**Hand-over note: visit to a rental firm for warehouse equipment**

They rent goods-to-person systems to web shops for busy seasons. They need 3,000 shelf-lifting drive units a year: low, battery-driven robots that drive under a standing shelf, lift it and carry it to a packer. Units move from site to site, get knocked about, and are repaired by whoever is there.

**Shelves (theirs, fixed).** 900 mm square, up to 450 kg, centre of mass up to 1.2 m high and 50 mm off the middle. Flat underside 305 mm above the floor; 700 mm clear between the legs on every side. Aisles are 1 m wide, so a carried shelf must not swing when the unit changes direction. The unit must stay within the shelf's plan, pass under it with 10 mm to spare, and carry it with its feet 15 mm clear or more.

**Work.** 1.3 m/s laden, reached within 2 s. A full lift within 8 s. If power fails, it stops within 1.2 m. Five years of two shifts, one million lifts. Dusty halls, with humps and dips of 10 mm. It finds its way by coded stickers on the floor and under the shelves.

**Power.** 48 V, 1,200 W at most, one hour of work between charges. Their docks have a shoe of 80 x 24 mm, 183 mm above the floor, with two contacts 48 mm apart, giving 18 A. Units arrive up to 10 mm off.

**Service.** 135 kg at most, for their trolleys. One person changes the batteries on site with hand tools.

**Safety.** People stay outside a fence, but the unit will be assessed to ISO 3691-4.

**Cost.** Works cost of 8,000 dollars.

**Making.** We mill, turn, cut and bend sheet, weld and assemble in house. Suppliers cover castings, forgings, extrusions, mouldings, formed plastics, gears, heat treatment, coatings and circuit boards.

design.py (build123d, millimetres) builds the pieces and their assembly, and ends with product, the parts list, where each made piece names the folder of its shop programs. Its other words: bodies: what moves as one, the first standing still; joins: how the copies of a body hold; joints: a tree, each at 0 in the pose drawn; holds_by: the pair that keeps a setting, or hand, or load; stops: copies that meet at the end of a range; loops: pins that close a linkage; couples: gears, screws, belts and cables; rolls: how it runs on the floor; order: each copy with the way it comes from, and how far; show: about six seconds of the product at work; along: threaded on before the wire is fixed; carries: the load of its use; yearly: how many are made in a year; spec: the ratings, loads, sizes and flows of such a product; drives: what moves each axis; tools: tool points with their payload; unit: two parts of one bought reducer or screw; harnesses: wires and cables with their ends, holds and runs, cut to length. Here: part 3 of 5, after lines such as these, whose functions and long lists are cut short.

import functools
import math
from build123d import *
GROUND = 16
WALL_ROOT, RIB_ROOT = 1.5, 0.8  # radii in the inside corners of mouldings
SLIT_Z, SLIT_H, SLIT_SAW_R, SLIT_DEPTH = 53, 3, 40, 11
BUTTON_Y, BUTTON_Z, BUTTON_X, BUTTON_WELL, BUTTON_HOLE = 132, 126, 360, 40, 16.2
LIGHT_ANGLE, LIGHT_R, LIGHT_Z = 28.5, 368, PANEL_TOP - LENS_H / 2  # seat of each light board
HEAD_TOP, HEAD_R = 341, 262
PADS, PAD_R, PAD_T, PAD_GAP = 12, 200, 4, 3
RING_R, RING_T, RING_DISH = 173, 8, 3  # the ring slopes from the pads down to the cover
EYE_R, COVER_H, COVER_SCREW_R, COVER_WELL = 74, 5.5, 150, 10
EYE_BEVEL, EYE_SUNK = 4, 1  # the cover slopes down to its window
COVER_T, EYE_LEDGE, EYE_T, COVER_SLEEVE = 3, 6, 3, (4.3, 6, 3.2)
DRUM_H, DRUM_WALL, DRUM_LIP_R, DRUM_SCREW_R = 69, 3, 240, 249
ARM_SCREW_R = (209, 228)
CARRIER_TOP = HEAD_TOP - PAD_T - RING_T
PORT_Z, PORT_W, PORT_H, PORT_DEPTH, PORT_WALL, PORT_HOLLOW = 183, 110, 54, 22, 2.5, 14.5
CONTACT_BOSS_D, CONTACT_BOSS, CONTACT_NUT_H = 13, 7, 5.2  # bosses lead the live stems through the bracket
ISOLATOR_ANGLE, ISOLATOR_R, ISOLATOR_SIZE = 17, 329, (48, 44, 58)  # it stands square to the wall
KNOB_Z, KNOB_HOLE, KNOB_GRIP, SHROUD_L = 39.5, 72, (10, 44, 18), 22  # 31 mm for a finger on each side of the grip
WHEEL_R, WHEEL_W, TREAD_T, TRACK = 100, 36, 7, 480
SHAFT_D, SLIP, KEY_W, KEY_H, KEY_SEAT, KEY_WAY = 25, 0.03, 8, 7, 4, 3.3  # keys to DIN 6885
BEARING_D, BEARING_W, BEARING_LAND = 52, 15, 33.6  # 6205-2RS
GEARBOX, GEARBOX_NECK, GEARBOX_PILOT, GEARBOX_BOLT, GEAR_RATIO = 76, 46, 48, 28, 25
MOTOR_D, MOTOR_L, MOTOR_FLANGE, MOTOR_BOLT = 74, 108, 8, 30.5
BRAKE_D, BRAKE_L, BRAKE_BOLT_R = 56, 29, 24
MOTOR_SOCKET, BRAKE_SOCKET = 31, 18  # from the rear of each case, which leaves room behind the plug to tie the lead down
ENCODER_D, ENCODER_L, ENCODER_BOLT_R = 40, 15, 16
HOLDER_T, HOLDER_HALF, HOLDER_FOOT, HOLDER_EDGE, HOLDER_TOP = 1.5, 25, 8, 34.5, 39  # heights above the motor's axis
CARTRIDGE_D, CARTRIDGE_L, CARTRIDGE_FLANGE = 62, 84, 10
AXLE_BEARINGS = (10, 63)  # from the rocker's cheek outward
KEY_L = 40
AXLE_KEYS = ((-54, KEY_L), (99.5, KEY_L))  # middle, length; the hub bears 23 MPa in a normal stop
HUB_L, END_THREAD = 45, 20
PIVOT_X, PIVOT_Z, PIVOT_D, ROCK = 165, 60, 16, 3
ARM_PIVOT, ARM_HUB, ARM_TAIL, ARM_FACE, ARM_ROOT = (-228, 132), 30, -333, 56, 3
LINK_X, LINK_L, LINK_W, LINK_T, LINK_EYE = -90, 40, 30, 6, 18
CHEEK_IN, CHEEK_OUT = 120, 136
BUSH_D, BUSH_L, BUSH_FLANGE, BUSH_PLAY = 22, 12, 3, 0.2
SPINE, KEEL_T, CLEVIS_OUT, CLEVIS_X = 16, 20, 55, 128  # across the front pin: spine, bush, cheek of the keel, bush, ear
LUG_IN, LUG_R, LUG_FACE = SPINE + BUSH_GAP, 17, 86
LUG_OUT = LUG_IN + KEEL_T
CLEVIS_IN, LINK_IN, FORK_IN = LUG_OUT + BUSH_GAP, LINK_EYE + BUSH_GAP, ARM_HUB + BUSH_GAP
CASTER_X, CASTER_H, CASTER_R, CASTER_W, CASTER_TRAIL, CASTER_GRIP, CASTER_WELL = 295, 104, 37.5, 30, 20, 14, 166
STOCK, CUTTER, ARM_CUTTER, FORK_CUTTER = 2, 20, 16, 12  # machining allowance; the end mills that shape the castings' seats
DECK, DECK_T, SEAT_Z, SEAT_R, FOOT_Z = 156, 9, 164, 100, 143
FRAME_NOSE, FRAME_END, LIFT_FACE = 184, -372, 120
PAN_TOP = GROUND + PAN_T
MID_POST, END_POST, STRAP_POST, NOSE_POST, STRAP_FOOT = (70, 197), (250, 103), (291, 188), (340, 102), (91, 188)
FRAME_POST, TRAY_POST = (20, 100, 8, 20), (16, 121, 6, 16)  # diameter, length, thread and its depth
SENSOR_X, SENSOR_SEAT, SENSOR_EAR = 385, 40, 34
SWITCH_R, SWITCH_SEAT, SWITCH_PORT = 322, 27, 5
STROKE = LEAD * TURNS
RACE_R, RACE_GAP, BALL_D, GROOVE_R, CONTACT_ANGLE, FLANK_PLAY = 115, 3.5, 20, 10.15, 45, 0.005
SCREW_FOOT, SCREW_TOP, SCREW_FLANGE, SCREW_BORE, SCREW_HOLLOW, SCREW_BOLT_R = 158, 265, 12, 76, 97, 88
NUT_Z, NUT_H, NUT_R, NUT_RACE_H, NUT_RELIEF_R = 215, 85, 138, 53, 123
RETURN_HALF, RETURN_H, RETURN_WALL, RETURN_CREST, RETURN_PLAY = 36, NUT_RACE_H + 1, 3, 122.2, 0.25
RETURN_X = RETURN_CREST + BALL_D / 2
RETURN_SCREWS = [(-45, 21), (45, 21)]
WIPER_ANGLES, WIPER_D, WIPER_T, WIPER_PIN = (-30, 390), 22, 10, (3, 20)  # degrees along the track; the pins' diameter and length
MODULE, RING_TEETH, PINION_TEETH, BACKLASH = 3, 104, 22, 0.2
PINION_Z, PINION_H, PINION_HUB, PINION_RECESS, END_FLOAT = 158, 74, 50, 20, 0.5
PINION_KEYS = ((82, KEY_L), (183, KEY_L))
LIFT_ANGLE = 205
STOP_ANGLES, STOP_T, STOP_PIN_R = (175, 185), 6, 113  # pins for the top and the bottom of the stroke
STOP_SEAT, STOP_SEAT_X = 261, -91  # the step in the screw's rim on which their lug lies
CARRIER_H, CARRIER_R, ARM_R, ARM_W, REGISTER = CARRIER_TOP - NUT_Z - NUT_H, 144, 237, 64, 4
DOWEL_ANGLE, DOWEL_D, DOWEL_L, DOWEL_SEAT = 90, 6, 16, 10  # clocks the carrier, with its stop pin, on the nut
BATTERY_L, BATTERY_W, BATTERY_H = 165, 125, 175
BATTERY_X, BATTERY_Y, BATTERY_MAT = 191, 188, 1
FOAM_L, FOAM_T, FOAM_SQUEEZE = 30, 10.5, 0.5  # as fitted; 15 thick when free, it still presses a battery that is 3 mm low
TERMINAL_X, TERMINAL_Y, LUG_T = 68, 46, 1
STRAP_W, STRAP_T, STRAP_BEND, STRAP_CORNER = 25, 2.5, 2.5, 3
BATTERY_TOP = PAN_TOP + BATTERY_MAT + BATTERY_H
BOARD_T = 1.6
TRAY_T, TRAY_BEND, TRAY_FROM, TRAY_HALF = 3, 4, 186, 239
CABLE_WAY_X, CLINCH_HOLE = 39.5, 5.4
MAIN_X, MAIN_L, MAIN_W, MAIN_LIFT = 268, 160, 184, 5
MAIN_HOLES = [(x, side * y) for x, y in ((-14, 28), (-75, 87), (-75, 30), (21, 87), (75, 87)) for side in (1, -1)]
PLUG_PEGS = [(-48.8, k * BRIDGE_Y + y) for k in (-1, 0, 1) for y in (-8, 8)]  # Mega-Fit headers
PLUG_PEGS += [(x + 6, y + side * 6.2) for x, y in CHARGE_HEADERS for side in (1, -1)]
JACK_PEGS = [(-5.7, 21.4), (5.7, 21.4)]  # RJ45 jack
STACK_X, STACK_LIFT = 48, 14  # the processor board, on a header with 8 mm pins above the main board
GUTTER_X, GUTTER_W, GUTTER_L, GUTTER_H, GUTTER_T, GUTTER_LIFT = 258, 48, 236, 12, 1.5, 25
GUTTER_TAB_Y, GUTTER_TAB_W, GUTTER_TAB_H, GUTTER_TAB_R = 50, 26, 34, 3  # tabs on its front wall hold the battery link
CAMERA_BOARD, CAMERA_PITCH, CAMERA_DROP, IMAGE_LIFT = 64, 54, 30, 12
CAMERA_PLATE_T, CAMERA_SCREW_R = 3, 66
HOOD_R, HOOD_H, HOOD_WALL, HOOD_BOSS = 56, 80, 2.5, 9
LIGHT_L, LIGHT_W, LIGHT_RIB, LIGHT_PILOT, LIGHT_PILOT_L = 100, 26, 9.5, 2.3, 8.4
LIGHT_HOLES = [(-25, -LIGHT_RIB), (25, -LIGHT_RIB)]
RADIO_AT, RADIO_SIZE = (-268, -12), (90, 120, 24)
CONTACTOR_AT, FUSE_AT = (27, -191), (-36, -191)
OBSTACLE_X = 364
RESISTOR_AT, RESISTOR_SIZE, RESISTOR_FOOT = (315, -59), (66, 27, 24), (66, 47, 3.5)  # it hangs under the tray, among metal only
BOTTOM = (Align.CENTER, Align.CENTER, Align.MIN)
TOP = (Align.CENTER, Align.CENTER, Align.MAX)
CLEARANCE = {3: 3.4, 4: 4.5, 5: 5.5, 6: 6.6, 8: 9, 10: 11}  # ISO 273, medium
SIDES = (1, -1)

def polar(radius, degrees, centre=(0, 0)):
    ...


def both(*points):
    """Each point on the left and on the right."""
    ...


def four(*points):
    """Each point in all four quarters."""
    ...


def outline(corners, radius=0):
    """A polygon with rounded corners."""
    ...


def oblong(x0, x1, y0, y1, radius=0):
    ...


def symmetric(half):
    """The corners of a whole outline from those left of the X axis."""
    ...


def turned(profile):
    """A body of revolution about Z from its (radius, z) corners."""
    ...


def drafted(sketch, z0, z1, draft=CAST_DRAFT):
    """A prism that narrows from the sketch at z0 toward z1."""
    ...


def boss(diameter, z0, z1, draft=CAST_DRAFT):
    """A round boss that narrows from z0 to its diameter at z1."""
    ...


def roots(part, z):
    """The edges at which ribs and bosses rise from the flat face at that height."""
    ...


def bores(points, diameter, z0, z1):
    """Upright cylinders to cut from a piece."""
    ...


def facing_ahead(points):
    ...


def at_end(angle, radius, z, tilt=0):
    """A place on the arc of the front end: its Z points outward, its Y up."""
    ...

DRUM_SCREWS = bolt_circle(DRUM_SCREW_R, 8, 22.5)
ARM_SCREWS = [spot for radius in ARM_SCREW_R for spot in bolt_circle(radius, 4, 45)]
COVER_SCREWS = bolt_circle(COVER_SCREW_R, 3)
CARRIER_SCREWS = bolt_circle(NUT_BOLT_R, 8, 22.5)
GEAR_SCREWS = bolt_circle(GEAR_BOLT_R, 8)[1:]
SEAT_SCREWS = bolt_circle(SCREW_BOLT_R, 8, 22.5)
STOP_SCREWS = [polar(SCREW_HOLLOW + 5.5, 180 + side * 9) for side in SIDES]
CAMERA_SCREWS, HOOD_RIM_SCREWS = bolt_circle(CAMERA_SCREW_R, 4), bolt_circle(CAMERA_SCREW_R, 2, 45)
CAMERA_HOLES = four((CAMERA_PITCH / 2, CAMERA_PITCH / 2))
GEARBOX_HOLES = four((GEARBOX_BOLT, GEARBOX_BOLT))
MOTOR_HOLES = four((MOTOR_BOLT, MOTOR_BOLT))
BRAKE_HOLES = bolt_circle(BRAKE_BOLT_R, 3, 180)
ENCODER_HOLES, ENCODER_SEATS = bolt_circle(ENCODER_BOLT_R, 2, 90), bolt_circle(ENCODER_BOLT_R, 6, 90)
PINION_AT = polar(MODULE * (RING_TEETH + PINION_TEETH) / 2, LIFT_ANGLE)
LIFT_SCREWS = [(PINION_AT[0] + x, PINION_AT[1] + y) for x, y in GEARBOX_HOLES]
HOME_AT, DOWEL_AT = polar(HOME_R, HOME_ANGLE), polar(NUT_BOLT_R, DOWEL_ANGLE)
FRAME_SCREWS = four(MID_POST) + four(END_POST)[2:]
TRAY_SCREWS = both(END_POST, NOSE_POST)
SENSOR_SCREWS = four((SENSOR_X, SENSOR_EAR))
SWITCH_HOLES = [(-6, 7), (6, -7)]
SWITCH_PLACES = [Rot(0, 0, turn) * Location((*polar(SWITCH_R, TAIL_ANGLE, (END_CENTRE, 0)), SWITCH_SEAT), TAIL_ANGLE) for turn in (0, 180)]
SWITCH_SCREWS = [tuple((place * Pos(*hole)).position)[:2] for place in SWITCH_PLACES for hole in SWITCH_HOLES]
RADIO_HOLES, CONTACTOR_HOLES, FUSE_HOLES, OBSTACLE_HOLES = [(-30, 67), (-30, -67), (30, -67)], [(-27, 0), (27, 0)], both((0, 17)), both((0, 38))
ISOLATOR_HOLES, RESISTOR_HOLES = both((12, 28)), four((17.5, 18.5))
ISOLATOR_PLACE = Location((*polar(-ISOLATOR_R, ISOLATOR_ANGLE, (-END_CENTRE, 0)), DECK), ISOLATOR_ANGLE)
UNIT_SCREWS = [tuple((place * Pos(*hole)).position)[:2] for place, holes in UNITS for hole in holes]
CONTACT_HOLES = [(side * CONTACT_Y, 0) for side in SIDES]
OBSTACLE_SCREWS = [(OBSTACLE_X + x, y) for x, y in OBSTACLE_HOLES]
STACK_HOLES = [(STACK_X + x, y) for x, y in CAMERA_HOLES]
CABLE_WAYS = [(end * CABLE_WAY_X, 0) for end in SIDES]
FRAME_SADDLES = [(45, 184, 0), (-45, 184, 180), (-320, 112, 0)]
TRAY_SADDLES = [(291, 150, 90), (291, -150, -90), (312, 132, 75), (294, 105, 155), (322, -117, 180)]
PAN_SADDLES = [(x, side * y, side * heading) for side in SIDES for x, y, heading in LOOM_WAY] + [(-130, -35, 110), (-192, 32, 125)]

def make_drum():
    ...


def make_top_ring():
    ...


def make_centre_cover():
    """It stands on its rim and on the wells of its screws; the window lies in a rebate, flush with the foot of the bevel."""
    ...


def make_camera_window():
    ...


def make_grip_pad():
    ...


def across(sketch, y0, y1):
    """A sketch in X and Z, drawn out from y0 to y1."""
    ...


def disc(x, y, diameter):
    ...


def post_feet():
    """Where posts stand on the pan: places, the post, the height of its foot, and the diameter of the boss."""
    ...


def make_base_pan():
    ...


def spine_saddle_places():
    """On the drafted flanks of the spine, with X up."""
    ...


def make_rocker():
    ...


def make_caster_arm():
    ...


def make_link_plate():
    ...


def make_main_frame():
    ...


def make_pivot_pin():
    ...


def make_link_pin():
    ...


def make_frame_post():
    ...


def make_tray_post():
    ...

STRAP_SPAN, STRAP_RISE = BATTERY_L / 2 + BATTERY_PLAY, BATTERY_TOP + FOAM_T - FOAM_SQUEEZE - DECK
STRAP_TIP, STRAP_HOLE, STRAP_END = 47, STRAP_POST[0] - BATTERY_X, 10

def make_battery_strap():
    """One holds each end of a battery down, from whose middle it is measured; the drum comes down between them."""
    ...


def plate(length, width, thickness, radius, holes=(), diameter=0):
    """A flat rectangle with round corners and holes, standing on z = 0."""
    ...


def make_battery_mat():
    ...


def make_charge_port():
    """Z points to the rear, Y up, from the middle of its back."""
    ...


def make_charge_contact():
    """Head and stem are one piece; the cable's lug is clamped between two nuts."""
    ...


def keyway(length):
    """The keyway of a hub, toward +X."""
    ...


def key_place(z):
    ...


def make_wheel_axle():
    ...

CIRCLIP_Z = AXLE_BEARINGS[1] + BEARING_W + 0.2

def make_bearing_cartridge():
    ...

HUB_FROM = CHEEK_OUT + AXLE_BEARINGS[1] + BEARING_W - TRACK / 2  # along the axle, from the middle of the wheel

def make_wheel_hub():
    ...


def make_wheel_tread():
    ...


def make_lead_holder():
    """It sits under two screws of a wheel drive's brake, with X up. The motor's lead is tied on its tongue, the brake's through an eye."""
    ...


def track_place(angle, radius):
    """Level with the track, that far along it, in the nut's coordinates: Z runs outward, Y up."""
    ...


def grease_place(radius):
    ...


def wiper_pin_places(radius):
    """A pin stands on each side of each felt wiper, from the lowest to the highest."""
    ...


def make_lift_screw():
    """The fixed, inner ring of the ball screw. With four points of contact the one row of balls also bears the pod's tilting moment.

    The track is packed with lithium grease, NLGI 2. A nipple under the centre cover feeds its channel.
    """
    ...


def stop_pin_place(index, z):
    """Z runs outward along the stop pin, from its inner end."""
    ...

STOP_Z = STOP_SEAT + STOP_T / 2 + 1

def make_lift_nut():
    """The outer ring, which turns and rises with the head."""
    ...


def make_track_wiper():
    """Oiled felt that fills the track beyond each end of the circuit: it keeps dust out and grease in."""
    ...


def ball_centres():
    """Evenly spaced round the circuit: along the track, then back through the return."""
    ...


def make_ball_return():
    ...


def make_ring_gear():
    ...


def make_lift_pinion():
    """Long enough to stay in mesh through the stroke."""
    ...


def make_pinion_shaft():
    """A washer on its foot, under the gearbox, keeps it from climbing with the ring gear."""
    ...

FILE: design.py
def stop_lug_outline():
    """Its nose has a flank parallel to each stop pin."""
    flank = [polar(4, STOP_ANGLES[0] + 90, polar(radius, STOP_ANGLES[0])) for radius in (NUT_RELIEF_R - 2, STOP_PIN_R - 2.5)]
    return outline(symmetric(flank + [polar(STOP_PIN_R - 2, 166), polar(SEAT_R - 4, 166)]), 1.5)


def make_stop_lug():
    with BuildPart() as lug:
        extrude(stop_lug_outline(), amount=STOP_T)
        add(bores(STOP_SCREWS, CLEARANCE[5], 0, STOP_T), mode=Mode.SUBTRACT)
    return lug.part


def carrier_casting():
    top, flange = CARRIER_H + STOCK, CARRIER_H - 16
    arm = oblong(NUT_RELIEF_R + 4, ARM_R, -ARM_W / 2, ARM_W / 2, 10)
    pocket = oblong(CARRIER_R - 10, ARM_SCREW_R[0] - 9, 9 - ARM_W / 2, ARM_W / 2 - 9, 6)
    with BuildPart() as carrier:
        for angle in range(45, 360, 90):
            add(drafted(arm.rotate(Axis.Z, angle), top, 1 - REGISTER))
            add(drafted(pocket.rotate(Axis.Z, angle), -REGISTER, CARRIER_H - 7, 3), mode=Mode.SUBTRACT)
        add(turned([(CARRIER_R + 22, -REGISTER), (ARM_R + 5, -REGISTER), (ARM_R + 5, CARRIER_H - 15)]), mode=Mode.SUBTRACT)
        add(turned([(0, -REGISTER), (CARRIER_R - 0.6, -REGISTER), (CARRIER_R, flange - 2), (CARRIER_R + 2, flange),
                    (COVER_SCREW_R + 8, flange), (COVER_SCREW_R + 8.5, top), (0, top)]))
        add(boss(2 * (NUT_RELIEF_R - 3), -REGISTER - 1, top + 1, draft=2), mode=Mode.SUBTRACT)
    return carrier.part


CARRIER_PIN_Z = STOP_Z + STROKE - NUT_Z - NUT_H


def make_head_carrier():
    with BuildPart() as carrier:
        add(carrier_casting())
        add(turned([(0, -9), (NUT_R, -9), (NUT_R, 0), (NUT_RELIEF_R, 0), (NUT_RELIEF_R, CARRIER_H), (HEAD_R, CARRIER_H),
                    (HEAD_R, CARRIER_H + 9), (0, CARRIER_H + 9)]), mode=Mode.SUBTRACT)
        add(bores(CARRIER_SCREWS, CLEARANCE[6], 0, CARRIER_H), mode=Mode.SUBTRACT)
        add(bores(CARRIER_SCREWS, 11, CARRIER_H - 7, CARRIER_H), mode=Mode.SUBTRACT)
        for places, diameter in ((ARM_SCREWS, 6), (COVER_SCREWS, 4), ([DOWEL_AT], CLEARANCE[DOWEL_D])):
            add(bores(places, diameter, 0, CARRIER_H), mode=Mode.SUBTRACT)
        with Locations(stop_pin_place(1, CARRIER_PIN_Z)):
            Cylinder(4, 50, align=BOTTOM, mode=Mode.SUBTRACT)
    return carrier.part


# ---------------------------------------------------------------- cameras and boards

def camera_plate_outline():
    with BuildSketch() as flat:
        Circle(SCREW_BORE - 0.3)
        with Locations(*CABLE_WAYS):
            Circle(RUBBER_GROMMET_HOLE / 2, mode=Mode.SUBTRACT)
        with Locations(*CAMERA_SCREWS):
            Circle(2.5, mode=Mode.SUBTRACT)
        with Locations(*CAMERA_HOLES):
            Circle(CLEARANCE[3] / 2, mode=Mode.SUBTRACT)
    return flat.sketch


def make_camera_plate():
    with BuildPart() as body:
        extrude(camera_plate_outline(), amount=CAMERA_PLATE_T)
        add(bores(HOOD_RIM_SCREWS, 3, 0, CAMERA_PLATE_T), mode=Mode.SUBTRACT)
    return body.part


def hood_room(wall):
    """The hood's outside as a solid, less a skin of that thickness."""
    with BuildPart() as body:
        add(turned([(0, 0), (HOOD_R - wall, 0), (HOOD_R - 4 - wall, HOOD_H - wall), (0, HOOD_H - wall)]))
        fillet(body.edges().sort_by(Axis.Z)[-1], 5 - wall)
    return body.part


def make_camera_hood():
    ceiling = HOOD_H - HOOD_WALL
    with BuildPart() as hood:
        add(hood_room(0))
        add(boss(2 * SCREW_BORE - 4, 0, HOOD_WALL))
        fillet(roots(hood.part, HOOD_WALL), WALL_ROOT)
        add(hood_room(HOOD_WALL), mode=Mode.SUBTRACT)
        fillet(hood.edges().group_by(Axis.Z)[0].sort_by(SortBy.LENGTH)[0], WALL_ROOT + HOOD_WALL)
        with Locations(*CAMERA_HOLES):
            add(boss(5.6, ceiling + 1, ceiling - HOOD_BOSS, draft=1))
        fillet(roots(hood.part, ceiling), RIB_ROOT)
        with Locations(*CAMERA_HOLES):
            add(boss(2.2, ceiling - HOOD_BOSS, ceiling + 0.5, draft=0.5), mode=Mode.SUBTRACT)
        add(bores([(0, 0)], 60, ceiling - 1, HOOD_H), mode=Mode.SUBTRACT)
        add(bores(CAMERA_SCREWS, 5, 0, HOOD_WALL), mode=Mode.SUBTRACT)
        add(bores(HOOD_RIM_SCREWS, CLEARANCE[3], 0, HOOD_WALL), mode=Mode.SUBTRACT)
    return hood.part


def make_main_board():
    with BuildPart() as board:
        add(plate(MAIN_L, MAIN_W, BOARD_T, 3, MAIN_HOLES + STACK_HOLES, 3.2))
        add(bores(PLUG_PEGS, 3, 0, BOARD_T), mode=Mode.SUBTRACT)
    return board.part


def make_processor_board():
    with BuildPart() as board:
        add(plate(CAMERA_BOARD, CAMERA_BOARD, BOARD_T, 3, CAMERA_HOLES, 3.2))
        add(bores(JACK_PEGS, 3.25, 0, BOARD_T), mode=Mode.SUBTRACT)
    return board.part


def make_camera_board():
    return plate(CAMERA_BOARD, CAMERA_BOARD, BOARD_T, 3, CAMERA_HOLES, 3.2)


def make_image_board():
    return plate(CAMERA_BOARD, CAMERA_BOARD, BOARD_T, 3, CAMERA_HOLES, 3.2)


def make_light_board():
    return plate(LIGHT_L, LIGHT_W, BOARD_T, 3, LIGHT_HOLES, 3.2)


# ---------------------------------------------------------------- bought units

def flatted(diameter, z0, z1, play=0):
    """A shaft end with a flat toward +X, or with play the bore that takes it."""
    with BuildPart() as body:
        add(bores([(0, 0)], diameter + play, z0, z1))
        split(bisect_by=Plane.YZ.offset((diameter + play) / 2 - 1), keep=Keep.BOTTOM)
    return body.part


INPUT = Plane((GEARBOX_NECK, 0, -GEARBOX / 2), (0, 0, 1), (-1, 0, 0)).location  # the motor's face on its gearbox


def make_gearbox_case():
    """Right-angle hypoid gearbox: output along Z, mounting face at z = 0, motor toward +X."""
    half = GEARBOX / 2
    with BuildPart() as case:
        with Locations((0, 0, -GEARBOX)):
            add(plate(GEARBOX, GEARBOX, GEARBOX, 9))
        add(turned([(0, 0), (GEARBOX_PILOT / 2 - 0.015, 0), (GEARBOX_PILOT / 2 - 0.015, 3.3), (GEARBOX_PILOT / 2 - 0.7, 4), (0, 4)]))
        with Locations(INPUT):
            add(plate(GEARBOX, GEARBOX, 14, 6))
            add(turned([(0, 0), (25, 0), (25, 3), (10.03, 3), (10.03, 28), (0, 28)]), mode=Mode.SUBTRACT)
            add(bores(MOTOR_HOLES, 5, 0, 11), mode=Mode.SUBTRACT)
        add(turned([(0, -GEARBOX), (17.53, -GEARBOX), (17.53, -half - 19.6), (33, -half - 19.6), (33, 12 - half), (17.53, 12 - half), (17.53, 4),
                    (0, 4)]), mode=Mode.SUBTRACT)
        add(bores(GEARBOX_HOLES, 8, -17, 0), mode=Mode.SUBTRACT)
    return case.part


def make_gearbox_output():
    half = GEARBOX / 2
    with BuildPart() as sleeve:
        add(turned([(SHAFT_D / 2, -GEARBOX), (17.5, -GEARBOX), (17.5, -half - 19.5), (32, -half - 19.5), (32, -half - 10.5), (18.5, -half - 10.5),
                    (18.5, 11.9 - half), (17.5, 11.9 - half), (17.5, 3), (SHAFT_D / 2, 3)]))
        add(keyway(GEARBOX), mode=Mode.SUBTRACT)
    return sleeve.part


def make_gearbox_pinion():
    with BuildPart() as pinion:
        add(turned([(0, 3.5), (10, 3.5), (10, 20), (7, 27), (0, 27)]))
        add(flatted(14, 3, 19, SLIP), mode=Mode.SUBTRACT)
    return pinion.part


MOTOR_OUTLET = (MOTOR_D / 2 + 5, 0, MOTOR_SOCKET - MOTOR_L)
BRAKE_OUTLET = Location((*polar(BRAKE_D / 2 + 3.5, 60), BRAKE_L - BRAKE_SOCKET), 60)


def make_motor_stator():
    """Its shaft points to +Z from the flange at z = 0; its socket faces rearward from a hood on +X."""
    with BuildPart() as stator:
        with Locations((0, 0, -MOTOR_FLANGE)):
            add(plate(GEARBOX, GEARBOX, MOTOR_FLANGE, 6, MOTOR_HOLES, CLEARANCE[5]))
        add(turned([(0, 2.5), (24.98, 2.5), (24.98, -1), (MOTOR_D / 2, -1), (MOTOR_D / 2, 2 - MOTOR_L), (MOTOR_D / 2 - 2, -MOTOR_L), (0, -MOTOR_L)]))
        with Locations((MOTOR_D / 2 + 3, 0, MOTOR_OUTLET[2])):
            add(plate(15, 23, 12, 3))
        with Locations(MOTOR_OUTLET):
            Box(8.4, 19.4, 8, align=BOTTOM, mode=Mode.SUBTRACT)
        add(turned([(0, 3), (7.53, 3), (7.53, -15), (21, -15), (21, 15 - MOTOR_L), (5.03, 15 - MOTOR_L), (5.03, -MOTOR_L), (0, -MOTOR_L)]), mode=Mode.SUBTRACT)
        add(bores(BRAKE_HOLES, 3, -MOTOR_L, 8 - MOTOR_L), mode=Mode.SUBTRACT)
    return stator.part


def make_motor_rotor():
    with BuildPart() as rotor:
        add(turned([(0, 3), (7.5, 3), (7.5, -15.1), (20.5, -15.1), (20.5, 15.1 - MOTOR_L), (5, 15.1 - MOTOR_L), (5, 1 - MOTOR_L), (0, 1 - MOTOR_L)]))
        add(flatted(14, 3, 18))
        add(flatted(8, -MOTOR_L - BRAKE_L - 12, 1 - MOTOR_L))
    return rotor.part


def make_brake_body():
    with BuildPart() as body:
        add(turned([(20.5, 0), (BRAKE_D / 2, 0), (BRAKE_D / 2, BRAKE_L), (7.5, BRAKE_L), (7.5, 8.2), (20.5, 8.2), (20.5, 3), (7.5, 3), (7.5, 0)]))
        add(bores(BRAKE_HOLES, 3.2, 0, BRAKE_L), mode=Mode.SUBTRACT)
        add(bores(ENCODER_SEATS, 3, BRAKE_L - 8, BRAKE_L), mode=Mode.SUBTRACT)
        with Locations(BRAKE_OUTLET):
            Box(9, 10, 10, align=TOP)
            Box(4.3, 7.3, 6, align=TOP, mode=Mode.SUBTRACT)
    return body.part


def make_brake_disc():
    with BuildPart() as rotor:
        add(turned([(0, 3.1), (20, 3.1), (20, 8.1), (7, 8.1), (7, 14), (0, 14)]))
        add(flatted(8, 0, 15, SLIP), mode=Mode.SUBTRACT)
    return rotor.part


def make_encoder_body():
    """Its socket faces +X."""
    with BuildPart() as body:
        Cylinder(ENCODER_D / 2, ENCODER_L, align=BOTTOM)
        with Locations((ENCODER_D / 2, 0, 4)):
            add(plate(8, 16, 9, 1))
        add(turned([(0, 0), (6, 0), (6, 1.9), (13, 1.9), (13, 11.1), (6, 11.1), (6, 13), (0, 13)]), mode=Mode.SUBTRACT)
        add(bores(ENCODER_HOLES, 3.2, 0, ENCODER_L), mode=Mode.SUBTRACT)
    return body.part


def make_encoder_disc():
    with BuildPart() as wheel:
        add(turned([(0, 2), (7, 2), (7, 6), (12.5, 6), (12.5, 7), (7, 7), (7, 11), (0, 11)]))
        add(flatted(8, 0, 12), mode=Mode.SUBTRACT)
    return wheel.part


def make_caster_stem():
    """Upper race and M16 stem; the mounting face is at z = 0."""
    return turned([(0, -20), (20, -20), (20, -15.1), (12, -15.1), (12, -6), (31, -6), (31, 0), (8, 0), (8, 34), (7, 35), (0, 35)])


CASTER_AXLE = (-CASTER_TRAIL, 0, CASTER_R - CASTER_H)


def make_caster_fork():
    x, _, z = CASTER_AXLE
    with BuildPart() as fork:
        add(turned([(0, -25), (27, -25), (31, -19), (31, -6.05), (12.05, -6.05), (12.05, -15), (20.1, -15), (20.1, -20.2), (0, -20.2)]))
        add(across(outline([(22, -23), (-24, -23), (x - 16, z - 14), (x + 12, z - 14)], 4), -10, 10))
        add(across(disc(x, z, 15.1), -11, 11), mode=Mode.SUBTRACT)
    return fork.part


def make_caster_wheels():
    """Two wheels on one shaft, along Z."""
    inner, outer = 12, 12 + CASTER_W
    half = [(0, outer + 1), (12, outer + 1), (12, outer - 2), (28, outer - 2), (28, outer), (CASTER_R - 3, outer), (CASTER_R, outer - 3),
            (CASTER_R, inner + 3), (CASTER_R - 3, inner), (12, inner), (12, 10.1), (7.5, 10.1)]
    return turned(symmetric(half))


TERMINALS = [(end * TERMINAL_X, -TERMINAL_Y) for end in SIDES]  # minus, plus


def make_battery():
    with BuildPart() as battery:
        add(plate(BATTERY_L - 1, BATTERY_W - 1, BATTERY_H - 20, 5))
        with Locations((0, 0, BATTERY_H - 20)):
            add(plate(BATTERY_L, BATTERY_W, 20, 5))
        fillet(battery.edges().group_by(Axis.Z)[-1], 2)
        add(bores(TERMINALS, 14, BATTERY_H, BATTERY_H + 3))
        add(bores(TERMINALS, 5, BATTERY_H - 8, BATTERY_H + 3), mode=Mode.SUBTRACT)
    return battery.part


def flanged_box(size, flange, holes):
    """A case on a 3 mm foot with holes for M4 screws."""
    with BuildPart() as box:
        add(plate(*size, 3))
        add(plate(*flange, 3, 3, holes, CLEARANCE[4]))
    return box.part


POWER_STUDS, CONTACTOR_H, FUSE_H = [(-15, 0), (15, 0)], 42, 22


def make_contactor():
    with BuildPart() as contactor:
        add(flanged_box((44, 38, CONTACTOR_H - 3), (64, 20), CONTACTOR_HOLES))
        add(bores(POWER_STUDS, 12, 3, CONTACTOR_H))
        add(bores(POWER_STUDS, 5, CONTACTOR_H - 11, CONTACTOR_H), mode=Mode.SUBTRACT)
    return contactor.part


def make_fuse_block():
    with BuildPart() as block:
        add(flanged_box((44, 24, FUSE_H - 3), (20, 44), FUSE_HOLES))
        add(bores(POWER_STUDS, 12, 3, FUSE_H))
        add(plate(11, 12, FUSE_H + 4, 1))
        add(bores(POWER_STUDS, 5, FUSE_H - 11, FUSE_H), mode=Mode.SUBTRACT)
    return block.part


ISOLATOR_STUDS = four((12, 11))  # the left pole is in the charge lead, the right one in the pack
KNOB = Plane((-ISOLATOR_SIZE[0] / 2, 0, KNOB_Z), (0, -1, 0), (-1, 0, 0)).location


def make_isolator_body():
    height, (foot_x, foot_y) = ISOLATOR_SIZE[2], ISOLATOR_HOLES[0]
    with BuildPart() as body:
        add(plate(*ISOLATOR_SIZE, 3))
        extrude(oblong(foot_x - 7, foot_x + 7, -foot_y - 5, foot_y + 5, 3), amount=3)
        add(bores(ISOLATOR_HOLES, CLEARANCE[4], 0, 3), mode=Mode.SUBTRACT)
        add(bores(ISOLATOR_STUDS, 12, height, height + 3))
        add(bores(ISOLATOR_STUDS, 5, height - 8, height + 3), mode=Mode.SUBTRACT)
        with Locations(KNOB):
            # Its shroud stands behind the hole in the shell, and keeps the fingers out of the robot
            add(turned([(0, -2), (KNOB_HOLE / 2 + 2, -2), (KNOB_HOLE / 2 + 2, SHROUD_L), (KNOB_HOLE / 2, SHROUD_L), (KNOB_HOLE / 2, 0), (0, 0)]))
            add(turned([(0, 0), (5.05, 0), (5.05, -4), (7.05, -4), (7.05, -8.1), (0, -8.1)]), mode=Mode.SUBTRACT)
    return body.part


def make_isolator_knob():
    with BuildPart() as knob:
        add(turned([(0, -8.05), (7, -8.05), (7, -4.05), (5, -4.05), (5, 0.5), (24, 0.5), (24, 4), (0, 4)]))
        with Locations((0, 0, 4)):
            add(plate(*KNOB_GRIP, 4))
    return knob.part


def make_braking_resistor():
    """Its four leads, two of them from the thermal switch, leave toward +X."""
    with BuildPart() as resistor:
        add(plate(*RESISTOR_FOOT, 1, RESISTOR_HOLES, CLEARANCE[3]))
        add(plate(*RESISTOR_SIZE, 1))
    return resistor.part


TERMINAL_WASHERS, TERMINAL_SCREW_L = 2.2, 12


def make_terminal_screw():
    """An M5 cap screw with a spring washer and a flat washer, both captive; the flat one bears on z = 0."""
    with BuildPart() as screw:
        with Locations((0, 0, TERMINAL_WASHERS)):
            add(cap_screw(5, TERMINAL_SCREW_L))
        add(turned([(0, 0), (5, 0), (5, 1), (4.5, 1), (4.5, TERMINAL_WASHERS), (0, TERMINAL_WASHERS)]))
    return screw.part


def make_terminal_cover(lugs):
    """It grips the head of the terminal screw and comes down round the post; a nose covers the barrel of each lug, the first toward +X."""
    foot, head = -LUG_T - 2.5, TERMINAL_WASHERS + 5
    with BuildPart() as cover:
        add(turned([(0, foot), (8.5, foot), (8.5, head - 2), (6, head + 1.5), (0, head + 1.5)]))
        for width, top, mode in ((9.5, 6.5, Mode.ADD), (7, 5.2, Mode.SUBTRACT)):
            with Locations((0, 0, foot)), PolarLocations(5, lugs):
                Box(9, width, top - foot, align=(Align.MIN, Align.CENTER, Align.MIN), mode=mode)
        add(turned([(0, foot), (7.3, foot), (7.3, 3.2), (4.15, 3.2), (4.15, head), (0, head)]), mode=Mode.SUBTRACT)
    return cover.part


def make_radio():
    length, width, height = RADIO_SIZE
    with BuildPart() as radio:
        add(flanged_box(RADIO_SIZE, (length - 10, width + 26), RADIO_HOLES))
        with Locations(*both((-30, 45))):
            add(turned([(0, height), (5.5, height), (5.5, height + 14), (4.5, height + 16), (3.5, height + 56), (2, height + 58), (0, height + 58)]))
    return radio.part


def make_obstacle_camera():
    with BuildPart() as camera:
        add(flanged_box((26, 64, 26), (14, 88), OBSTACLE_HOLES))
        with Locations(Plane.YZ.offset(13)):
            add(bores([(0, 13)], 18, 0, 8))
    return camera.part


def make_slit_sensor():
    """Line laser in front, infrared ranger at the rear; each looks out through its band's slit."""
    with BuildPart() as sensor:
        add(flanged_box((20, 56, 24), (14, 80), both((0, SENSOR_EAR))))
        with Locations((10, 0, SLIT_Z - SENSOR_SEAT)):
            Box(3, 26, 8)
    return sensor.part


def make_pressure_switch():
    with BuildPart() as switch:
        add(plate(24, 26, 13, 4, SWITCH_HOLES, CLEARANCE[4]))
        with Locations(Plane.YZ):
            add(bores([(0, SWITCH_PORT)], 5, 12, 18))
            add(bores([(0, SWITCH_PORT)], 2, 0, 18), mode=Mode.SUBTRACT)
    return switch.part


def make_camera_lens():
    return turned([(0, 4), (10.5, 4), (10.5, 0), (12, 0), (12, 6), (8, 6), (8, 13), (6, 13), (6, 15), (8, 15), (8, 20), (6, 20), (3, 21.2), (0, 21.2)])


def make_home_sensor():
    return turned([(0, 0), (6, 0), (6, -30), (4, -34), (0, -34)])


def make_stop_button_body():
    """Its collar seats on the panel at z = 0."""
    return turned([(0, -26), (7.5, -26), (7.5, -12), (8, -12), (8, 0), (11, 0), (11, 6), (5.05, 6), (5.05, 0), (6.05, 0), (6.05, -7), (0, -7)])


def make_stop_button_head():
    with BuildPart() as head:
        add(turned([(0, -3), (6, -3), (6, 0), (5, 0), (5, 10), (12, 10), (12, 22), (0, 22)]))
        fillet(head.edges().filter_by(GeomType.CIRCLE).sort_by(Axis.Z)[-1], 3)
    return head.part


def make_status_lamp():
    return turned([(0, -18), (4, -18), (4, 0), (6, 0), (6, 1), (4.5, 2), (2, 2.6), (0, 2.6)])


TIE_SLOT = 6.5


def make_tie_mount(screwed):
    """A saddle for a cable tie; the cable runs along X."""
    with BuildPart() as mount:
        add(plate(20, 16, 6, 2))
        with Locations((TIE_SLOT, 0, 3), (-TIE_SLOT, 0, 3)):
            Box(4, 20, 2, mode=Mode.SUBTRACT)
        if screwed:
            add(turned([(0, 0), (2.25, 0), (2.25, 2), (3.8, 2), (3.8, 6), (0, 6)]), mode=Mode.SUBTRACT)
    return mount.part


# ---------------------------------------------------------------- standard parts

def ring(bore, outside, height):
    return turned([(bore / 2, 0), (outside / 2, 0), (outside / 2, height), (bore / 2, height)])


def socket_screw(diameter, length, head, key):
    """A shank below z = 0 under the given head, with a hexagon socket."""
    top = head[-1][1]
    with BuildPart() as screw:
        add(turned([(0, -length), (diameter / 2 - 0.5, -length), (diameter / 2, 0.5 - length), *head, (0, top)]))
        with BuildSketch(Plane.XY.offset(top)):
            RegularPolygon(key / 2, 6, major_radius=False)
        extrude(amount=-0.55 * key, mode=Mode.SUBTRACT)
    return screw.part


@functools.cache
def cap_screw(diameter, length):
    """ISO 4762."""
    across, key = {3: (5.5, 2.5), 4: (7, 3), 5: (8.5, 4), 6: (10, 5), 8: (13, 6)}[diameter]
    return socket_screw(diameter, length, [(diameter / 2, 0), (across / 2, 0), (across / 2, 0.9 * diameter), (across / 2 - 0.08 * diameter, diameter)], key)


def button_screw(diameter, length):
    """ISO 7380."""
    radius, key = {4: (3.8, 2.5), 6: (5.25, 4), 8: (7, 5)}[diameter]
    dome = [(share * radius, rise * diameter) for share, rise in ((1, 0), (1, 0.08), (0.9, 0.22), (0.7, 0.4), (0.48, 0.55))]
    return socket_screw(diameter, length, [(diameter / 2, 0), *dome], key)


def sunk_screw(diameter, length):
    """ISO 10642."""
    return socket_screw(diameter, length, [(diameter / 2, -0.62 * diameter), (1.12 * diameter, 0)], {6: 4, 8: 5}[diameter])


def tapping_screw(diameter, length):
    return turned([(0, -length), (0.1 * diameter, -length), (diameter / 2, 0.8 * diameter - length), (diameter / 2, 0),
                   (0.95 * diameter, 0), (0.95 * diameter, 0.48 * diameter), (0.62 * diameter, 0.83 * diameter), (0, 0.83 * diameter)])


def hexagon(flats, height, bore=0):
    with BuildPart() as nut:
        with BuildSketch():
            RegularPolygon(flats / 2, 6, major_radius=False)
            if bore:
                Circle(bore / 2, mode=Mode.SUBTRACT)
        extrude(amount=height)
    return nut.part


def make_caster_nut():
    with BuildPart() as nut:
        add(hexagon(24, 14.8, 16))
        add(ring(16, 21, 19.6))
    return nut.part


def make_clinch_nut():
    return turned([(2, -0.9), (CLINCH_HOLE / 2, -0.9), (CLINCH_HOLE / 2, 0), (3.95, 0), (3.95, 2), (2, 2)])


def make_standoff(length, stud, thread=3):
    with BuildPart() as standoff:
        add(hexagon({3: 5.5, 6: 10}[thread], length))
        Cylinder(thread / 2, stud, align=TOP)
        add(bores([(0, 0)], thread, length - min(length - 0.8, 3 * thread - 2), length), mode=Mode.SUBTRACT)
    return standoff.part


def make_dowel():
    """ISO 8734, m6."""
    with BuildPart() as dowel:
        Cylinder((DOWEL_D + 0.012) / 2, DOWEL_L, align=BOTTOM)
        chamfer(dowel.edges().filter_by(GeomType.CIRCLE), 0.6)
    return dowel.part


def make_key(length):
    with BuildPart() as key:
        with BuildSketch():
            SlotOverall(length, KEY_W)
        extrude(amount=KEY_H)
    return key.part


def circlip(bore, outside, thickness, gap):
    with BuildPart() as clip:
        add(ring(bore, outside, thickness))
        Box(gap, outside, 3 * thickness, align=(Align.CENTER, Align.MAX, Align.CENTER), mode=Mode.SUBTRACT)
    return clip.part


def make_pivot_bush():
    bore, outside, foot = PIVOT_D / 2 + 0.01, BUSH_D / 2 + 0.022, BUSH_FLANGE - BUSH_L  # H7 once fitted; s7
    return turned([(bore, foot), (outside - 0.5, foot), (outside, foot + 0.5), (outside, 0), (14, 0), (14, BUSH_FLANGE), (bore, BUSH_FLANGE)])


def spring_pin(diameter, length):
    """ISO 8752, as it sits in its hole; it is 0.4 to 0.6 larger when free."""
    radius, bore = diameter / 2, 0.3 * diameter
    with BuildPart() as pin:
        add(turned([(bore, 0), (radius, 0), (radius, length - radius / 2), (0.85 * radius, length), (bore, length)]))
        Box(diameter / 10, diameter, length, align=(Align.CENTER, Align.MIN, Align.MIN), mode=Mode.SUBTRACT)
    return pin.part


def make_lug_nut():
    """An M6 nut on a captive conical spring washer, which is drawn pressed flat."""
    with BuildPart() as nut:
        add(ring(6.4, 13, 1.3))
        with Locations((0, 0, 1.3)):
            add(hexagon(10, CONTACT_NUT_H, 6))
    return nut.part


def make_grease_nipple():
    """DIN 71412 C, M6 x 1; its head points to +X."""
    with BuildPart() as nipple:
        add(hexagon(9, 12.5).rotate(Axis.Z, 30))
        add(turned([(0, -5.5), (2.4, -5.5), (3, -4.9), (3, 0), (0, 0)]))
        with Locations(*facing_ahead([(0, 0, 8)])):
            add(turned([(0, 0), (3, 0), (3, 4.5), (2.45, 5.9), (2.45, 7.3), (3.25, 8.3), (3.25, 9.4), (1.6, 12), (0, 12)]))
        add(bores([(0, 0)], 2.5, -5.5, 8), mode=Mode.SUBTRACT)
    return nipple.part


RUBBER_GROMMET_HOLE = 20  # hole in the panel
RUBBER_GROMMET_T = 3  # panel thickness
RUBBER_GROMMET_BORE = 15  # bore, for the cable
RUBBER_GROMMET_OD = 25  # flange diameter
RUBBER_GROMMET_F = 2  # flange thickness, each side
RUBBER_GROMMET_H = 7  # height over all
RUBBER_GROMMET_SKIN = 0  # skin that closes the bore at the outer face, 0 if open


def make_rubber_grommet_grommet():
    with BuildPart() as grommet:
        with Locations((0, 0, RUBBER_GROMMET_F / 2), (0, 0, -RUBBER_GROMMET_T - RUBBER_GROMMET_F / 2)):
            Cylinder(RUBBER_GROMMET_OD / 2, RUBBER_GROMMET_F)
        fillet(grommet.edges(), 0.4 * RUBBER_GROMMET_F)
        with Locations((0, 0, -RUBBER_GROMMET_T / 2)):
            Cylinder(RUBBER_GROMMET_HOLE / 2, RUBBER_GROMMET_T)  # the groove that the panel sits in
        with Locations((0, 0, RUBBER_GROMMET_F - RUBBER_GROMMET_SKIN)):
            Cylinder(RUBBER_GROMMET_BORE / 2, RUBBER_GROMMET_H - RUBBER_GROMMET_SKIN, align=(Align.CENTER, Align.CENTER, Align.MAX), mode=Mode.SUBTRACT)
        rims = grommet.edges().filter_by(GeomType.CIRCLE).filter_by(lambda e: abs(e.radius - RUBBER_GROMMET_BORE / 2) < 0.01).sort_by(Axis.Z)
        fillet(rims[:1] if RUBBER_GROMMET_SKIN else rims, 0.2 * RUBBER_GROMMET_F)
    return grommet.part


# ---------------------------------------------------------------- places

FLIP = Rot(180, 0, 0)


def on(points, z, base=Location(), turn=Location()):
    """A place at each point, at that height of the base."""
    return [base * Pos(x, y, z) * turn for x, y in points]


WHEEL_GEARBOXES = [Location((0, side * CHEEK_IN, WHEEL_R), (-90 * side, 0, 0)) for side in SIDES]
AXLES = [place * Pos(0, 0, CHEEK_OUT - CHEEK_IN) for place in WHEEL_GEARBOXES]
WHEELS = [place * Pos(0, 0, TRACK / 2 - CHEEK_IN) for place in WHEEL_GEARBOXES]
PINION = Location((*PINION_AT, 0), LIFT_ANGLE + 180 + (180 + LIFT_ANGLE * RING_TEETH) / PINION_TEETH)
GEARBOXES = WHEEL_GEARBOXES + [Location((*PINION_AT, LIFT_FACE), 90)]
OUTPUTS = WHEEL_GEARBOXES + [PINION * Pos(0, 0, LIFT_FACE)]
MOTORS = [place * INPUT * Rot(0, 0, clock) for place, clock in zip(GEARBOXES, (-90, 90, 90))]
MOTOR_BACKS = [place * Pos(0, 0, -MOTOR_L) * FLIP for place in MOTORS]
BRAKES = [place * Rot(0, 0, clock) for place, clock in zip(MOTOR_BACKS, (0, -120, 120))]
ENCODERS = [place * Location((0, 0, BRAKE_L), clock) for place, clock in zip(MOTOR_BACKS, (180, 180, -120))]
HOLDERS = [place * Pos(0, 0, BRAKE_L) for place in MOTOR_BACKS[:2]]

BRAKE_SEATS = [place * Pos(0, 0, HOLDER_T * (k < len(HOLDERS) and place.position.Z > WHEEL_R))
               for k, brake in enumerate(BRAKES) for place in on(BRAKE_HOLES, BRAKE_L, brake)]
BEARINGS = [axle * Pos(0, 0, z) for axle in AXLES for z in AXLE_BEARINGS] + [PINION * Pos(0, 0, DECK - BEARING_W)]
SHAFT_ENDS = [place * Pos(0, 0, HUB_FROM + HUB_L) for place in WHEELS] + [PINION * Pos(0, 0, PINION_Z + PINION_HUB)]
SHAFT_ENDS += [PINION * Pos(0, 0, LIFT_FACE - GEARBOX - END_FLOAT) * FLIP]
KEYS = [axle * key_place(z) for axle in AXLES for z, _ in AXLE_KEYS] + [PINION * key_place(z) for z, _ in PINION_KEYS]
# Z points to the left along the pins of rocker and arm, and the link's lower and upper pin
PINS = [Location((x, 0, z), (-90, 0, 0)) for x, z in ((PIVOT_X, PIVOT_Z), ARM_PIVOT, (LINK_X, PIVOT_Z), (LINK_X, PIVOT_Z + LINK_L))]
PIN_HEADS = (CLEVIS_OUT, CLEVIS_OUT, LINK_IN + LINK_T, LINK_IN + LINK_T)
BUSHES = [PINS[k] * turn * Pos(0, 0, face) for k, face in ((0, LUG_OUT), (0, -LUG_IN), (2, LINK_EYE), (1, ARM_HUB), (3, LINK_EYE)) for turn in (Location(), FLIP)]
LINKS = [PINS[2] * Pos(0, -LINK_L / 2) * turn * Pos(0, 0, LINK_IN) for turn in (Location(), FLIP)]
FRAME_FEET, TRAY_FEET = ([place for places, kind, foot, _ in post_feet() if kind == post for place in on(places, foot)] for post in (FRAME_POST, TRAY_POST))
SUNK = 0.18  # a countersunk head lies this far under the face
CASTERS = [Pos(end * CASTER_X, 0, CASTER_H) for end in SIDES]
NUT, CARRIER, HEAD = Pos(0, 0, NUT_Z), Pos(0, 0, NUT_Z + NUT_H), Pos(0, 0, CARRIER_TOP)
BATTERY_BAYS = four((BATTERY_X, BATTERY_Y))
BATTERIES = [Location((x, y, PAN_TOP + BATTERY_MAT), 0 if y > 0 else 180) for x, y in BATTERY_BAYS]
TERMINAL_FACES = ([face for place in BATTERIES for face in on(TERMINALS, BATTERY_H + 3, place)]
                  + on(POWER_STUDS, FUSE_H, Pos(*FUSE_AT, DECK)) + on(POWER_STUDS, CONTACTOR_H, Pos(*CONTACTOR_AT, DECK))
                  + on(ISOLATOR_STUDS, ISOLATOR_SIZE[2] + 3, ISOLATOR_PLACE))
# The way each lug points; on the contactor's pack side the charger's lug lies on top, and points the other way
LUG_HEADINGS, TWIN_TERMINAL = (-55, 140, 20, 55, 40, -115, 170, -40, 145, -100, -120, 5, 107, 35, 107, -30), 11
LUGS = [Location(face.position, heading) for face, heading in zip(TERMINAL_FACES, LUG_HEADINGS)]
TERMINAL_SEATS = [place * Pos(0, 0, LUG_T * (2 if k == TWIN_TERMINAL else 1)) for k, place in enumerate(LUGS, 1)]
RESISTOR = Pos(*RESISTOR_AT, DECK - TRAY_T) * FLIP
WIPERS = [NUT * track_place(angle, RACE_R) * Rot(0, 90, 0) * Pos(0, 0, -WIPER_T / 2) for angle in WIPER_ANGLES]
WIPER_PINS = [NUT * place for place in wiper_pin_places(STOP_PIN_R)]
NIPPLE = grease_place(SCREW_HOLLOW - 0.15) * Rot(0, 0, 90) * FLIP
STRAPS = [Location((x, y, DECK), turn) for x, y in BATTERY_BAYS for turn in (0, 180)]
PLATE_TOP = SEAT_Z + CAMERA_PLATE_T
CAMERAS = [Pos(0, 0, PLATE_TOP + HOOD_H - HOOD_WALL - HOOD_BOSS - BOARD_T), Pos(0, 0, SEAT_Z - CAMERA_DROP) * Rot(0, 180, 0)]
IMAGE_BOARD, MAIN_BOARD = Pos(0, 0, PLATE_TOP + IMAGE_LIFT), Pos(MAIN_X, 0, DECK + MAIN_LIFT)
PROCESSOR_BOARD = MAIN_BOARD * Pos(STACK_X, 0, BOARD_T + STACK_LIFT)
LIGHTS = [at_end(side * LIGHT_ANGLE, LIGHT_R - BOARD_T, LIGHT_Z) for side in SIDES]
BUTTON = Plane.YZ.offset(BUTTON_X).location * Pos(BUTTON_Y, BUTTON_Z)
PORT = Plane((FRAME_END, 0, PORT_Z), (0, -1, 0), (-1, 0, 0)).location
CONTACTS = on(CONTACT_HOLES, 0, PORT)
CONTACT_LUG = CONTACT_BOSS + CONTACT_NUT_H
SADDLES = [Location((x, y, z), heading) for saddles, z in ((FRAME_SADDLES + TRAY_SADDLES, DECK), (PAN_SADDLES, PAN_TOP)) for x, y, heading in saddles]
DECK_SADDLES, CHASSIS_SADDLES = len(FRAME_SADDLES + TRAY_SADDLES), len(SADDLES)
SADDLES += spine_saddle_places()
TIE_PADS = [*[("Main frame-1", Location((x, y, DECK - DECK_T), heading) * FLIP) for x, y, heading in ((136, 0, 0), (91, -124, 50), (-305, -78, -10))],
            ("Radio-1", Location((RADIO_AT[0] - 16, 0, DECK + RADIO_SIZE[2]), 90)),
            *[("Drip gutter-1", place) for place in on([(side * GUTTER_TAB_Y, DECK + GUTTER_LIFT + GUTTER_TAB_H - 10) for side in SIDES],
                                                       GUTTER_X + GUTTER_W / 2, Plane.YZ.location)]]  # what each sticks to, and where
THERMISTORS = on(both((255, 222)), BATTERY_TOP)
SMALL_SCREWS = (on(UNIT_SCREWS + OBSTACLE_SCREWS, DECK + 3) + on(SENSOR_SCREWS, SENSOR_SEAT + 3))

if __name__ == "__main__":
    once = functools.cache(lambda make, *sizes: make(*sizes))
    assembly = Compound(children=[
        Location() * make_base_pan(),  # Base pan-1
        Location() * make_main_frame(),  # Main frame-1
        Location() * make_rocker(),  # Rocker-1
        Plane.XZ.location * make_caster_arm(),  # Caster arm-1
        *[place * once(make_link_plate) for place in LINKS],  # Link plate
        *[place * once(make_frame_post) for place in FRAME_FEET],  # Frame post
        *[place * once(make_tray_post) for place in TRAY_FEET],  # Tray post
        *[place * once(sunk_screw, 8, 45) for place in on(FRAME_SCREWS, GROUND + SUNK, turn=FLIP)],  # Frame post screw
        *[place * once(sunk_screw, 6, 30) for place in on(TRAY_SCREWS + four(STRAP_POST), GROUND + SUNK, turn=FLIP)],  # Tray post screw
        *[place * cap_screw(8, 30) for place in on(FRAME_SCREWS, DECK)],  # Frame screw
        *[place * once(make_pivot_bush) for place in BUSHES],  # Pivot bush
        *[place * Pos(0, 0, PIN_HEADS[0]) * once(make_pivot_pin) for place in PINS[:2]],  # Pivot pin
        *[place * Pos(0, 0, PIN_HEADS[2]) * once(make_link_pin) for place in PINS[2:]],  # Link pin
        *[place * Pos(0, 0, -head - 1.35) * once(circlip, 15.2, 20, 1, 3.3) for place, head in zip(PINS, PIN_HEADS)],  # Pivot circlip
        *[place * once(make_caster_stem) for place in CASTERS],  # Caster stem
        *[place * once(make_caster_fork) for place in CASTERS],  # Caster fork
        *[place * Location(CASTER_AXLE, (90, 0, 0)) * once(make_caster_wheels) for place in CASTERS],  # Caster wheels
        *[place * Pos(0, 0, CASTER_GRIP) * once(make_caster_nut) for place in CASTERS],  # Caster nut

        *[place * once(make_gearbox_case) for place in GEARBOXES],  # Gearbox case
        *[place * once(make_gearbox_output) for place in OUTPUTS],  # Gearbox output
        *[place * once(make_gearbox_pinion) for place in MOTORS],  # Gearbox input
        *[place * once(make_motor_stator) for place in MOTORS],  # Motor stator
        *[place * once(make_motor_rotor) for place in MOTORS],  # Motor rotor
        *[place * cap_screw(5, 16) for motor in MOTORS for place in on(MOTOR_HOLES, -MOTOR_FLANGE, motor, FLIP)],  # Motor screw
        *[place * once(make_brake_body) for place in BRAKES],  # Brake
        *[place * once(make_brake_disc) for place in MOTOR_BACKS],  # Brake disc
        *[place * once(make_lead_holder) for place in HOLDERS],  # Lead holder
        *[place * cap_screw(3, 35) for place in BRAKE_SEATS],  # Brake screw
        *[place * once(make_encoder_body) for place in ENCODERS],  # Encoder
        *[place * Pos(0, 0, BRAKE_L) * once(make_encoder_disc) for place in MOTOR_BACKS],  # Encoder disc
        *[place * cap_screw(3, 20) for encoder in ENCODERS for place in on(ENCODER_HOLES, ENCODER_L, encoder)],  # Encoder screw
        *[place * cap_screw(8, 40) for axle in AXLES for place in on(GEARBOX_HOLES, CARTRIDGE_FLANGE, axle)],  # Gearbox screw
        *[place * cap_screw(8, 40) for place in on(LIFT_SCREWS, DECK - 9)],  # Gearbox screw
        *[place * once(make_bearing_cartridge) for place in AXLES],  # Bearing cartridge
        *[place * once(make_wheel_axle) for place in AXLES],  # Wheel axle
        *[place * once(ring, SHAFT_D, BEARING_LAND, BEARING_W) for place in BEARINGS],  # Bearing inner ring
        *[place * once(ring, BEARING_LAND + 0.1, BEARING_D, BEARING_W) for place in BEARINGS],  # Bearing outer ring
        *[place * Pos(0, 0, CIRCLIP_Z + 0.05) * once(circlip, 46.5, 55, 2, 9) for place in AXLES],  # Bearing circlip
        *[place * once(make_key, KEY_L) for place in KEYS],  # Drive key
        *[place * once(make_wheel_hub) for place in WHEELS],  # Wheel hub
        *[place * once(make_wheel_tread) for place in WHEELS],  # Wheel tread
        *[place * once(ring, 8.4, 34, 3) for place in SHAFT_ENDS],  # End washer
        *[place * Pos(0, 0, 3) * once(button_screw, 8, 20) for place in SHAFT_ENDS],  # End screw

        PINION * make_pinion_shaft(),  # Pinion shaft-1
        PINION * Pos(0, 0, PINION_Z) * make_lift_pinion(),  # Lift pinion-1
        Location() * make_lift_screw(),  # Lift screw-1
        *[place * cap_screw(8, 25) for place in on(SEAT_SCREWS, SEAT_Z + SCREW_FLANGE)],  # Seat screw
        NUT * make_lift_nut(),  # Lift nut-1
        NUT * make_ring_gear(),  # Ring gear-1
        *[place * cap_screw(6, 20) for place in on(GEAR_SCREWS, 6.5, NUT, FLIP)],  # Ring gear screw
        NUT * make_ball_return(),  # Ball return-1
        *[place * cap_screw(4, 10) for place in on(RETURN_SCREWS, RETURN_X + RETURN_WALL, NUT * Plane.YZ.location)],  # Return screw
        *[NUT * Pos(*centre) * once(Sphere, BALL_D / 2) for centre in ball_centres()],  # Ball
        *[place * once(make_track_wiper) for place in WIPERS],  # Track wiper
        *[place * once(spring_pin, *WIPER_PIN) for place in WIPER_PINS],  # Wiper pin
        NIPPLE * make_grease_nipple(),  # Grease nipple-1
        Pos(0, 0, STOP_SEAT) * make_stop_lug(),  # Stop lug-1
        *[place * cap_screw(5, 16) for place in on(STOP_SCREWS, STOP_SEAT + STOP_T)],  # Lug screw
        stop_pin_place(0, STOP_Z) * spring_pin(8, 24),  # Top stop pin-1
        stop_pin_place(1, STOP_Z + STROKE) * spring_pin(8, 40),  # Bottom stop pin-1
        Pos(*HOME_AT, DECK + 0.5) * make_home_sensor(),  # Home switch-1
        Pos(*HOME_AT, DECK - DECK_T - 6) * hexagon(18, 6, 12),  # Home switch nut-1
        CARRIER * Pos(*DOWEL_AT, -DOWEL_SEAT) * make_dowel(),  # Carrier dowel-1
        CARRIER * make_head_carrier(),  # Head carrier-1
        *[place * cap_screw(6, 35) for place in on(CARRIER_SCREWS, CARRIER_H - 7, CARRIER)],  # Carrier screw
        HEAD * make_top_ring(),  # Top ring-1
        *[place * once(sunk_screw, 6, 20) for place in on(ARM_SCREWS, RING_T - SUNK, HEAD)],  # Top ring screw
        HEAD * make_drum(),  # Drum-1
        *[place * cap_screw(4, 10) for place in on(DRUM_SCREWS, -DRUM_WALL, HEAD, FLIP)],  # Drum screw
        *[HEAD * Location((0, 0, RING_T), 360 * (k + 0.5) / PADS) * once(make_grip_pad) for k in range(PADS)],  # Grip pad
        HEAD * make_centre_cover(),  # Centre cover-1
        HEAD * Pos(0, 0, COVER_H - EYE_SUNK - EYE_T) * make_camera_window(),  # Camera window-1
        *[place * once(ring, *COVER_SLEEVE) for place in on(COVER_SCREWS, 0, HEAD)],  # Cover sleeve
        *[place * once(button_screw, 4, 12) for place in on(COVER_SCREWS, COVER_SLEEVE[2], HEAD)],  # Cover screw

        Pos(0, 0, SEAT_Z) * make_camera_plate(),  # Camera plate-1
        *[place * once(make_rubber_grommet_grommet) for place in on(CABLE_WAYS, PLATE_TOP)],  # Grommet
        Pos(0, 0, PLATE_TOP) * make_camera_hood(),  # Camera hood-1
        *[place * once(make_camera_board) for place in CAMERAS],  # Camera board
        *[place * Pos(0, 0, BOARD_T) * once(make_camera_lens) for place in CAMERAS],  # Camera lens
        IMAGE_BOARD * make_image_board(),  # Image board-1
        *[place * once(make_standoff, CAMERA_DROP, 6) for place in on(CAMERA_HOLES, SEAT_Z, turn=FLIP)],  # Camera standoff
        *[place * once(hexagon, 5.5, IMAGE_LIFT, 3) for place in on(CAMERA_HOLES, PLATE_TOP)],  # Image standoff
        *[place * once(tapping_screw, 2.9, 9.5) for place in on(CAMERA_HOLES, 0, CAMERAS[0], FLIP)],  # Hood screw
        *[place * cap_screw(3, 5) for place in on(HOOD_RIM_SCREWS, PLATE_TOP + HOOD_WALL)],  # Hood rim screw
        *[place * cap_screw(4, 20) for place in on(CAMERA_SCREWS, PLATE_TOP + HOOD_WALL)],  # Module screw
        *[place * cap_screw(3, 5) for board in (CAMERAS[1], IMAGE_BOARD) for place in on(CAMERA_HOLES, BOARD_T, board)],  # Board screw

        *[place * once(make_battery_mat) for place in on(BATTERY_BAYS, PAN_TOP)],  # Battery mat
        *[place * once(make_battery) for place in BATTERIES],  # Battery
        *[place * once(make_battery_strap) for place in STRAPS],  # Battery strap
        *[place * Pos(STRAP_TIP + 2 + FOAM_L / 2, 0, STRAP_RISE - FOAM_T) * once(plate, FOAM_L, STRAP_W, FOAM_T, 1) for place in STRAPS],  # Strap foam
        *[place * cap_screw(6, 16) for place in on(four(STRAP_FOOT, STRAP_POST), DECK + STRAP_T)],  # Strap screw
        *[place * once(make_terminal_screw) for place in TERMINAL_SEATS],  # Terminal screw
        *[place * once(make_terminal_cover, 1) for k, place in enumerate(TERMINAL_SEATS, 1) if k != TWIN_TERMINAL],  # Terminal cover
        TERMINAL_SEATS[TWIN_TERMINAL - 1] * make_terminal_cover(2),  # Twin terminal cover-1
        *[place * once(plate, 20, 12, 5, 2) for place in THERMISTORS],  # Thermistor
        Pos(*FUSE_AT, DECK) * make_fuse_block(),  # Fuse block-1
        Pos(*CONTACTOR_AT, DECK) * make_contactor(),  # Contactor-1
        ISOLATOR_PLACE * make_isolator_body(),  # Battery isolator-1
        ISOLATOR_PLACE * KNOB * make_isolator_knob(),  # Battery isolator knob-1
        RESISTOR * make_braking_resistor(),  # Braking resistor-1
        *[place * cap_screw(3, 8) for place in on(RESISTOR_HOLES, RESISTOR_FOOT[2], RESISTOR)],  # Resistor screw
        Pos(*RADIO_AT, DECK) * make_radio(),  # Radio-1
        Pos(OBSTACLE_X, 0, DECK) * make_obstacle_camera(),  # Obstacle camera-1
        Pos(SENSOR_X, 0, SENSOR_SEAT) * once(make_slit_sensor),  # Line laser-1
        Location((-SENSOR_X, 0, SENSOR_SEAT), 180) * once(make_slit_sensor),  # Infrared sensor-1
        *[place * cap_screw(4, 10) for place in SMALL_SCREWS],  # Unit screw
        *[place * once(make_pressure_switch) for place in SWITCH_PLACES],  # Pressure switch
        *[place * cap_screw(4, 20) for place in on(SWITCH_SCREWS, SWITCH_SEAT + 13)],  # Switch screw
        PORT * make_charge_port(),  # Charge port-1
        *[place * Pos(0, 0, PORT_WALL) * once(make_charge_contact) for place in CONTACTS],  # Charge contact
        *[place * FLIP * Pos(0, 0, CONTACT_BOSS) * once(hexagon, 10, CONTACT_NUT_H, 6) for place in CONTACTS],  # Contact nut
        *[place * FLIP * Pos(0, 0, CONTACT_LUG + LUG_T) * once(make_lug_nut) for place in CONTACTS],  # Lug nut
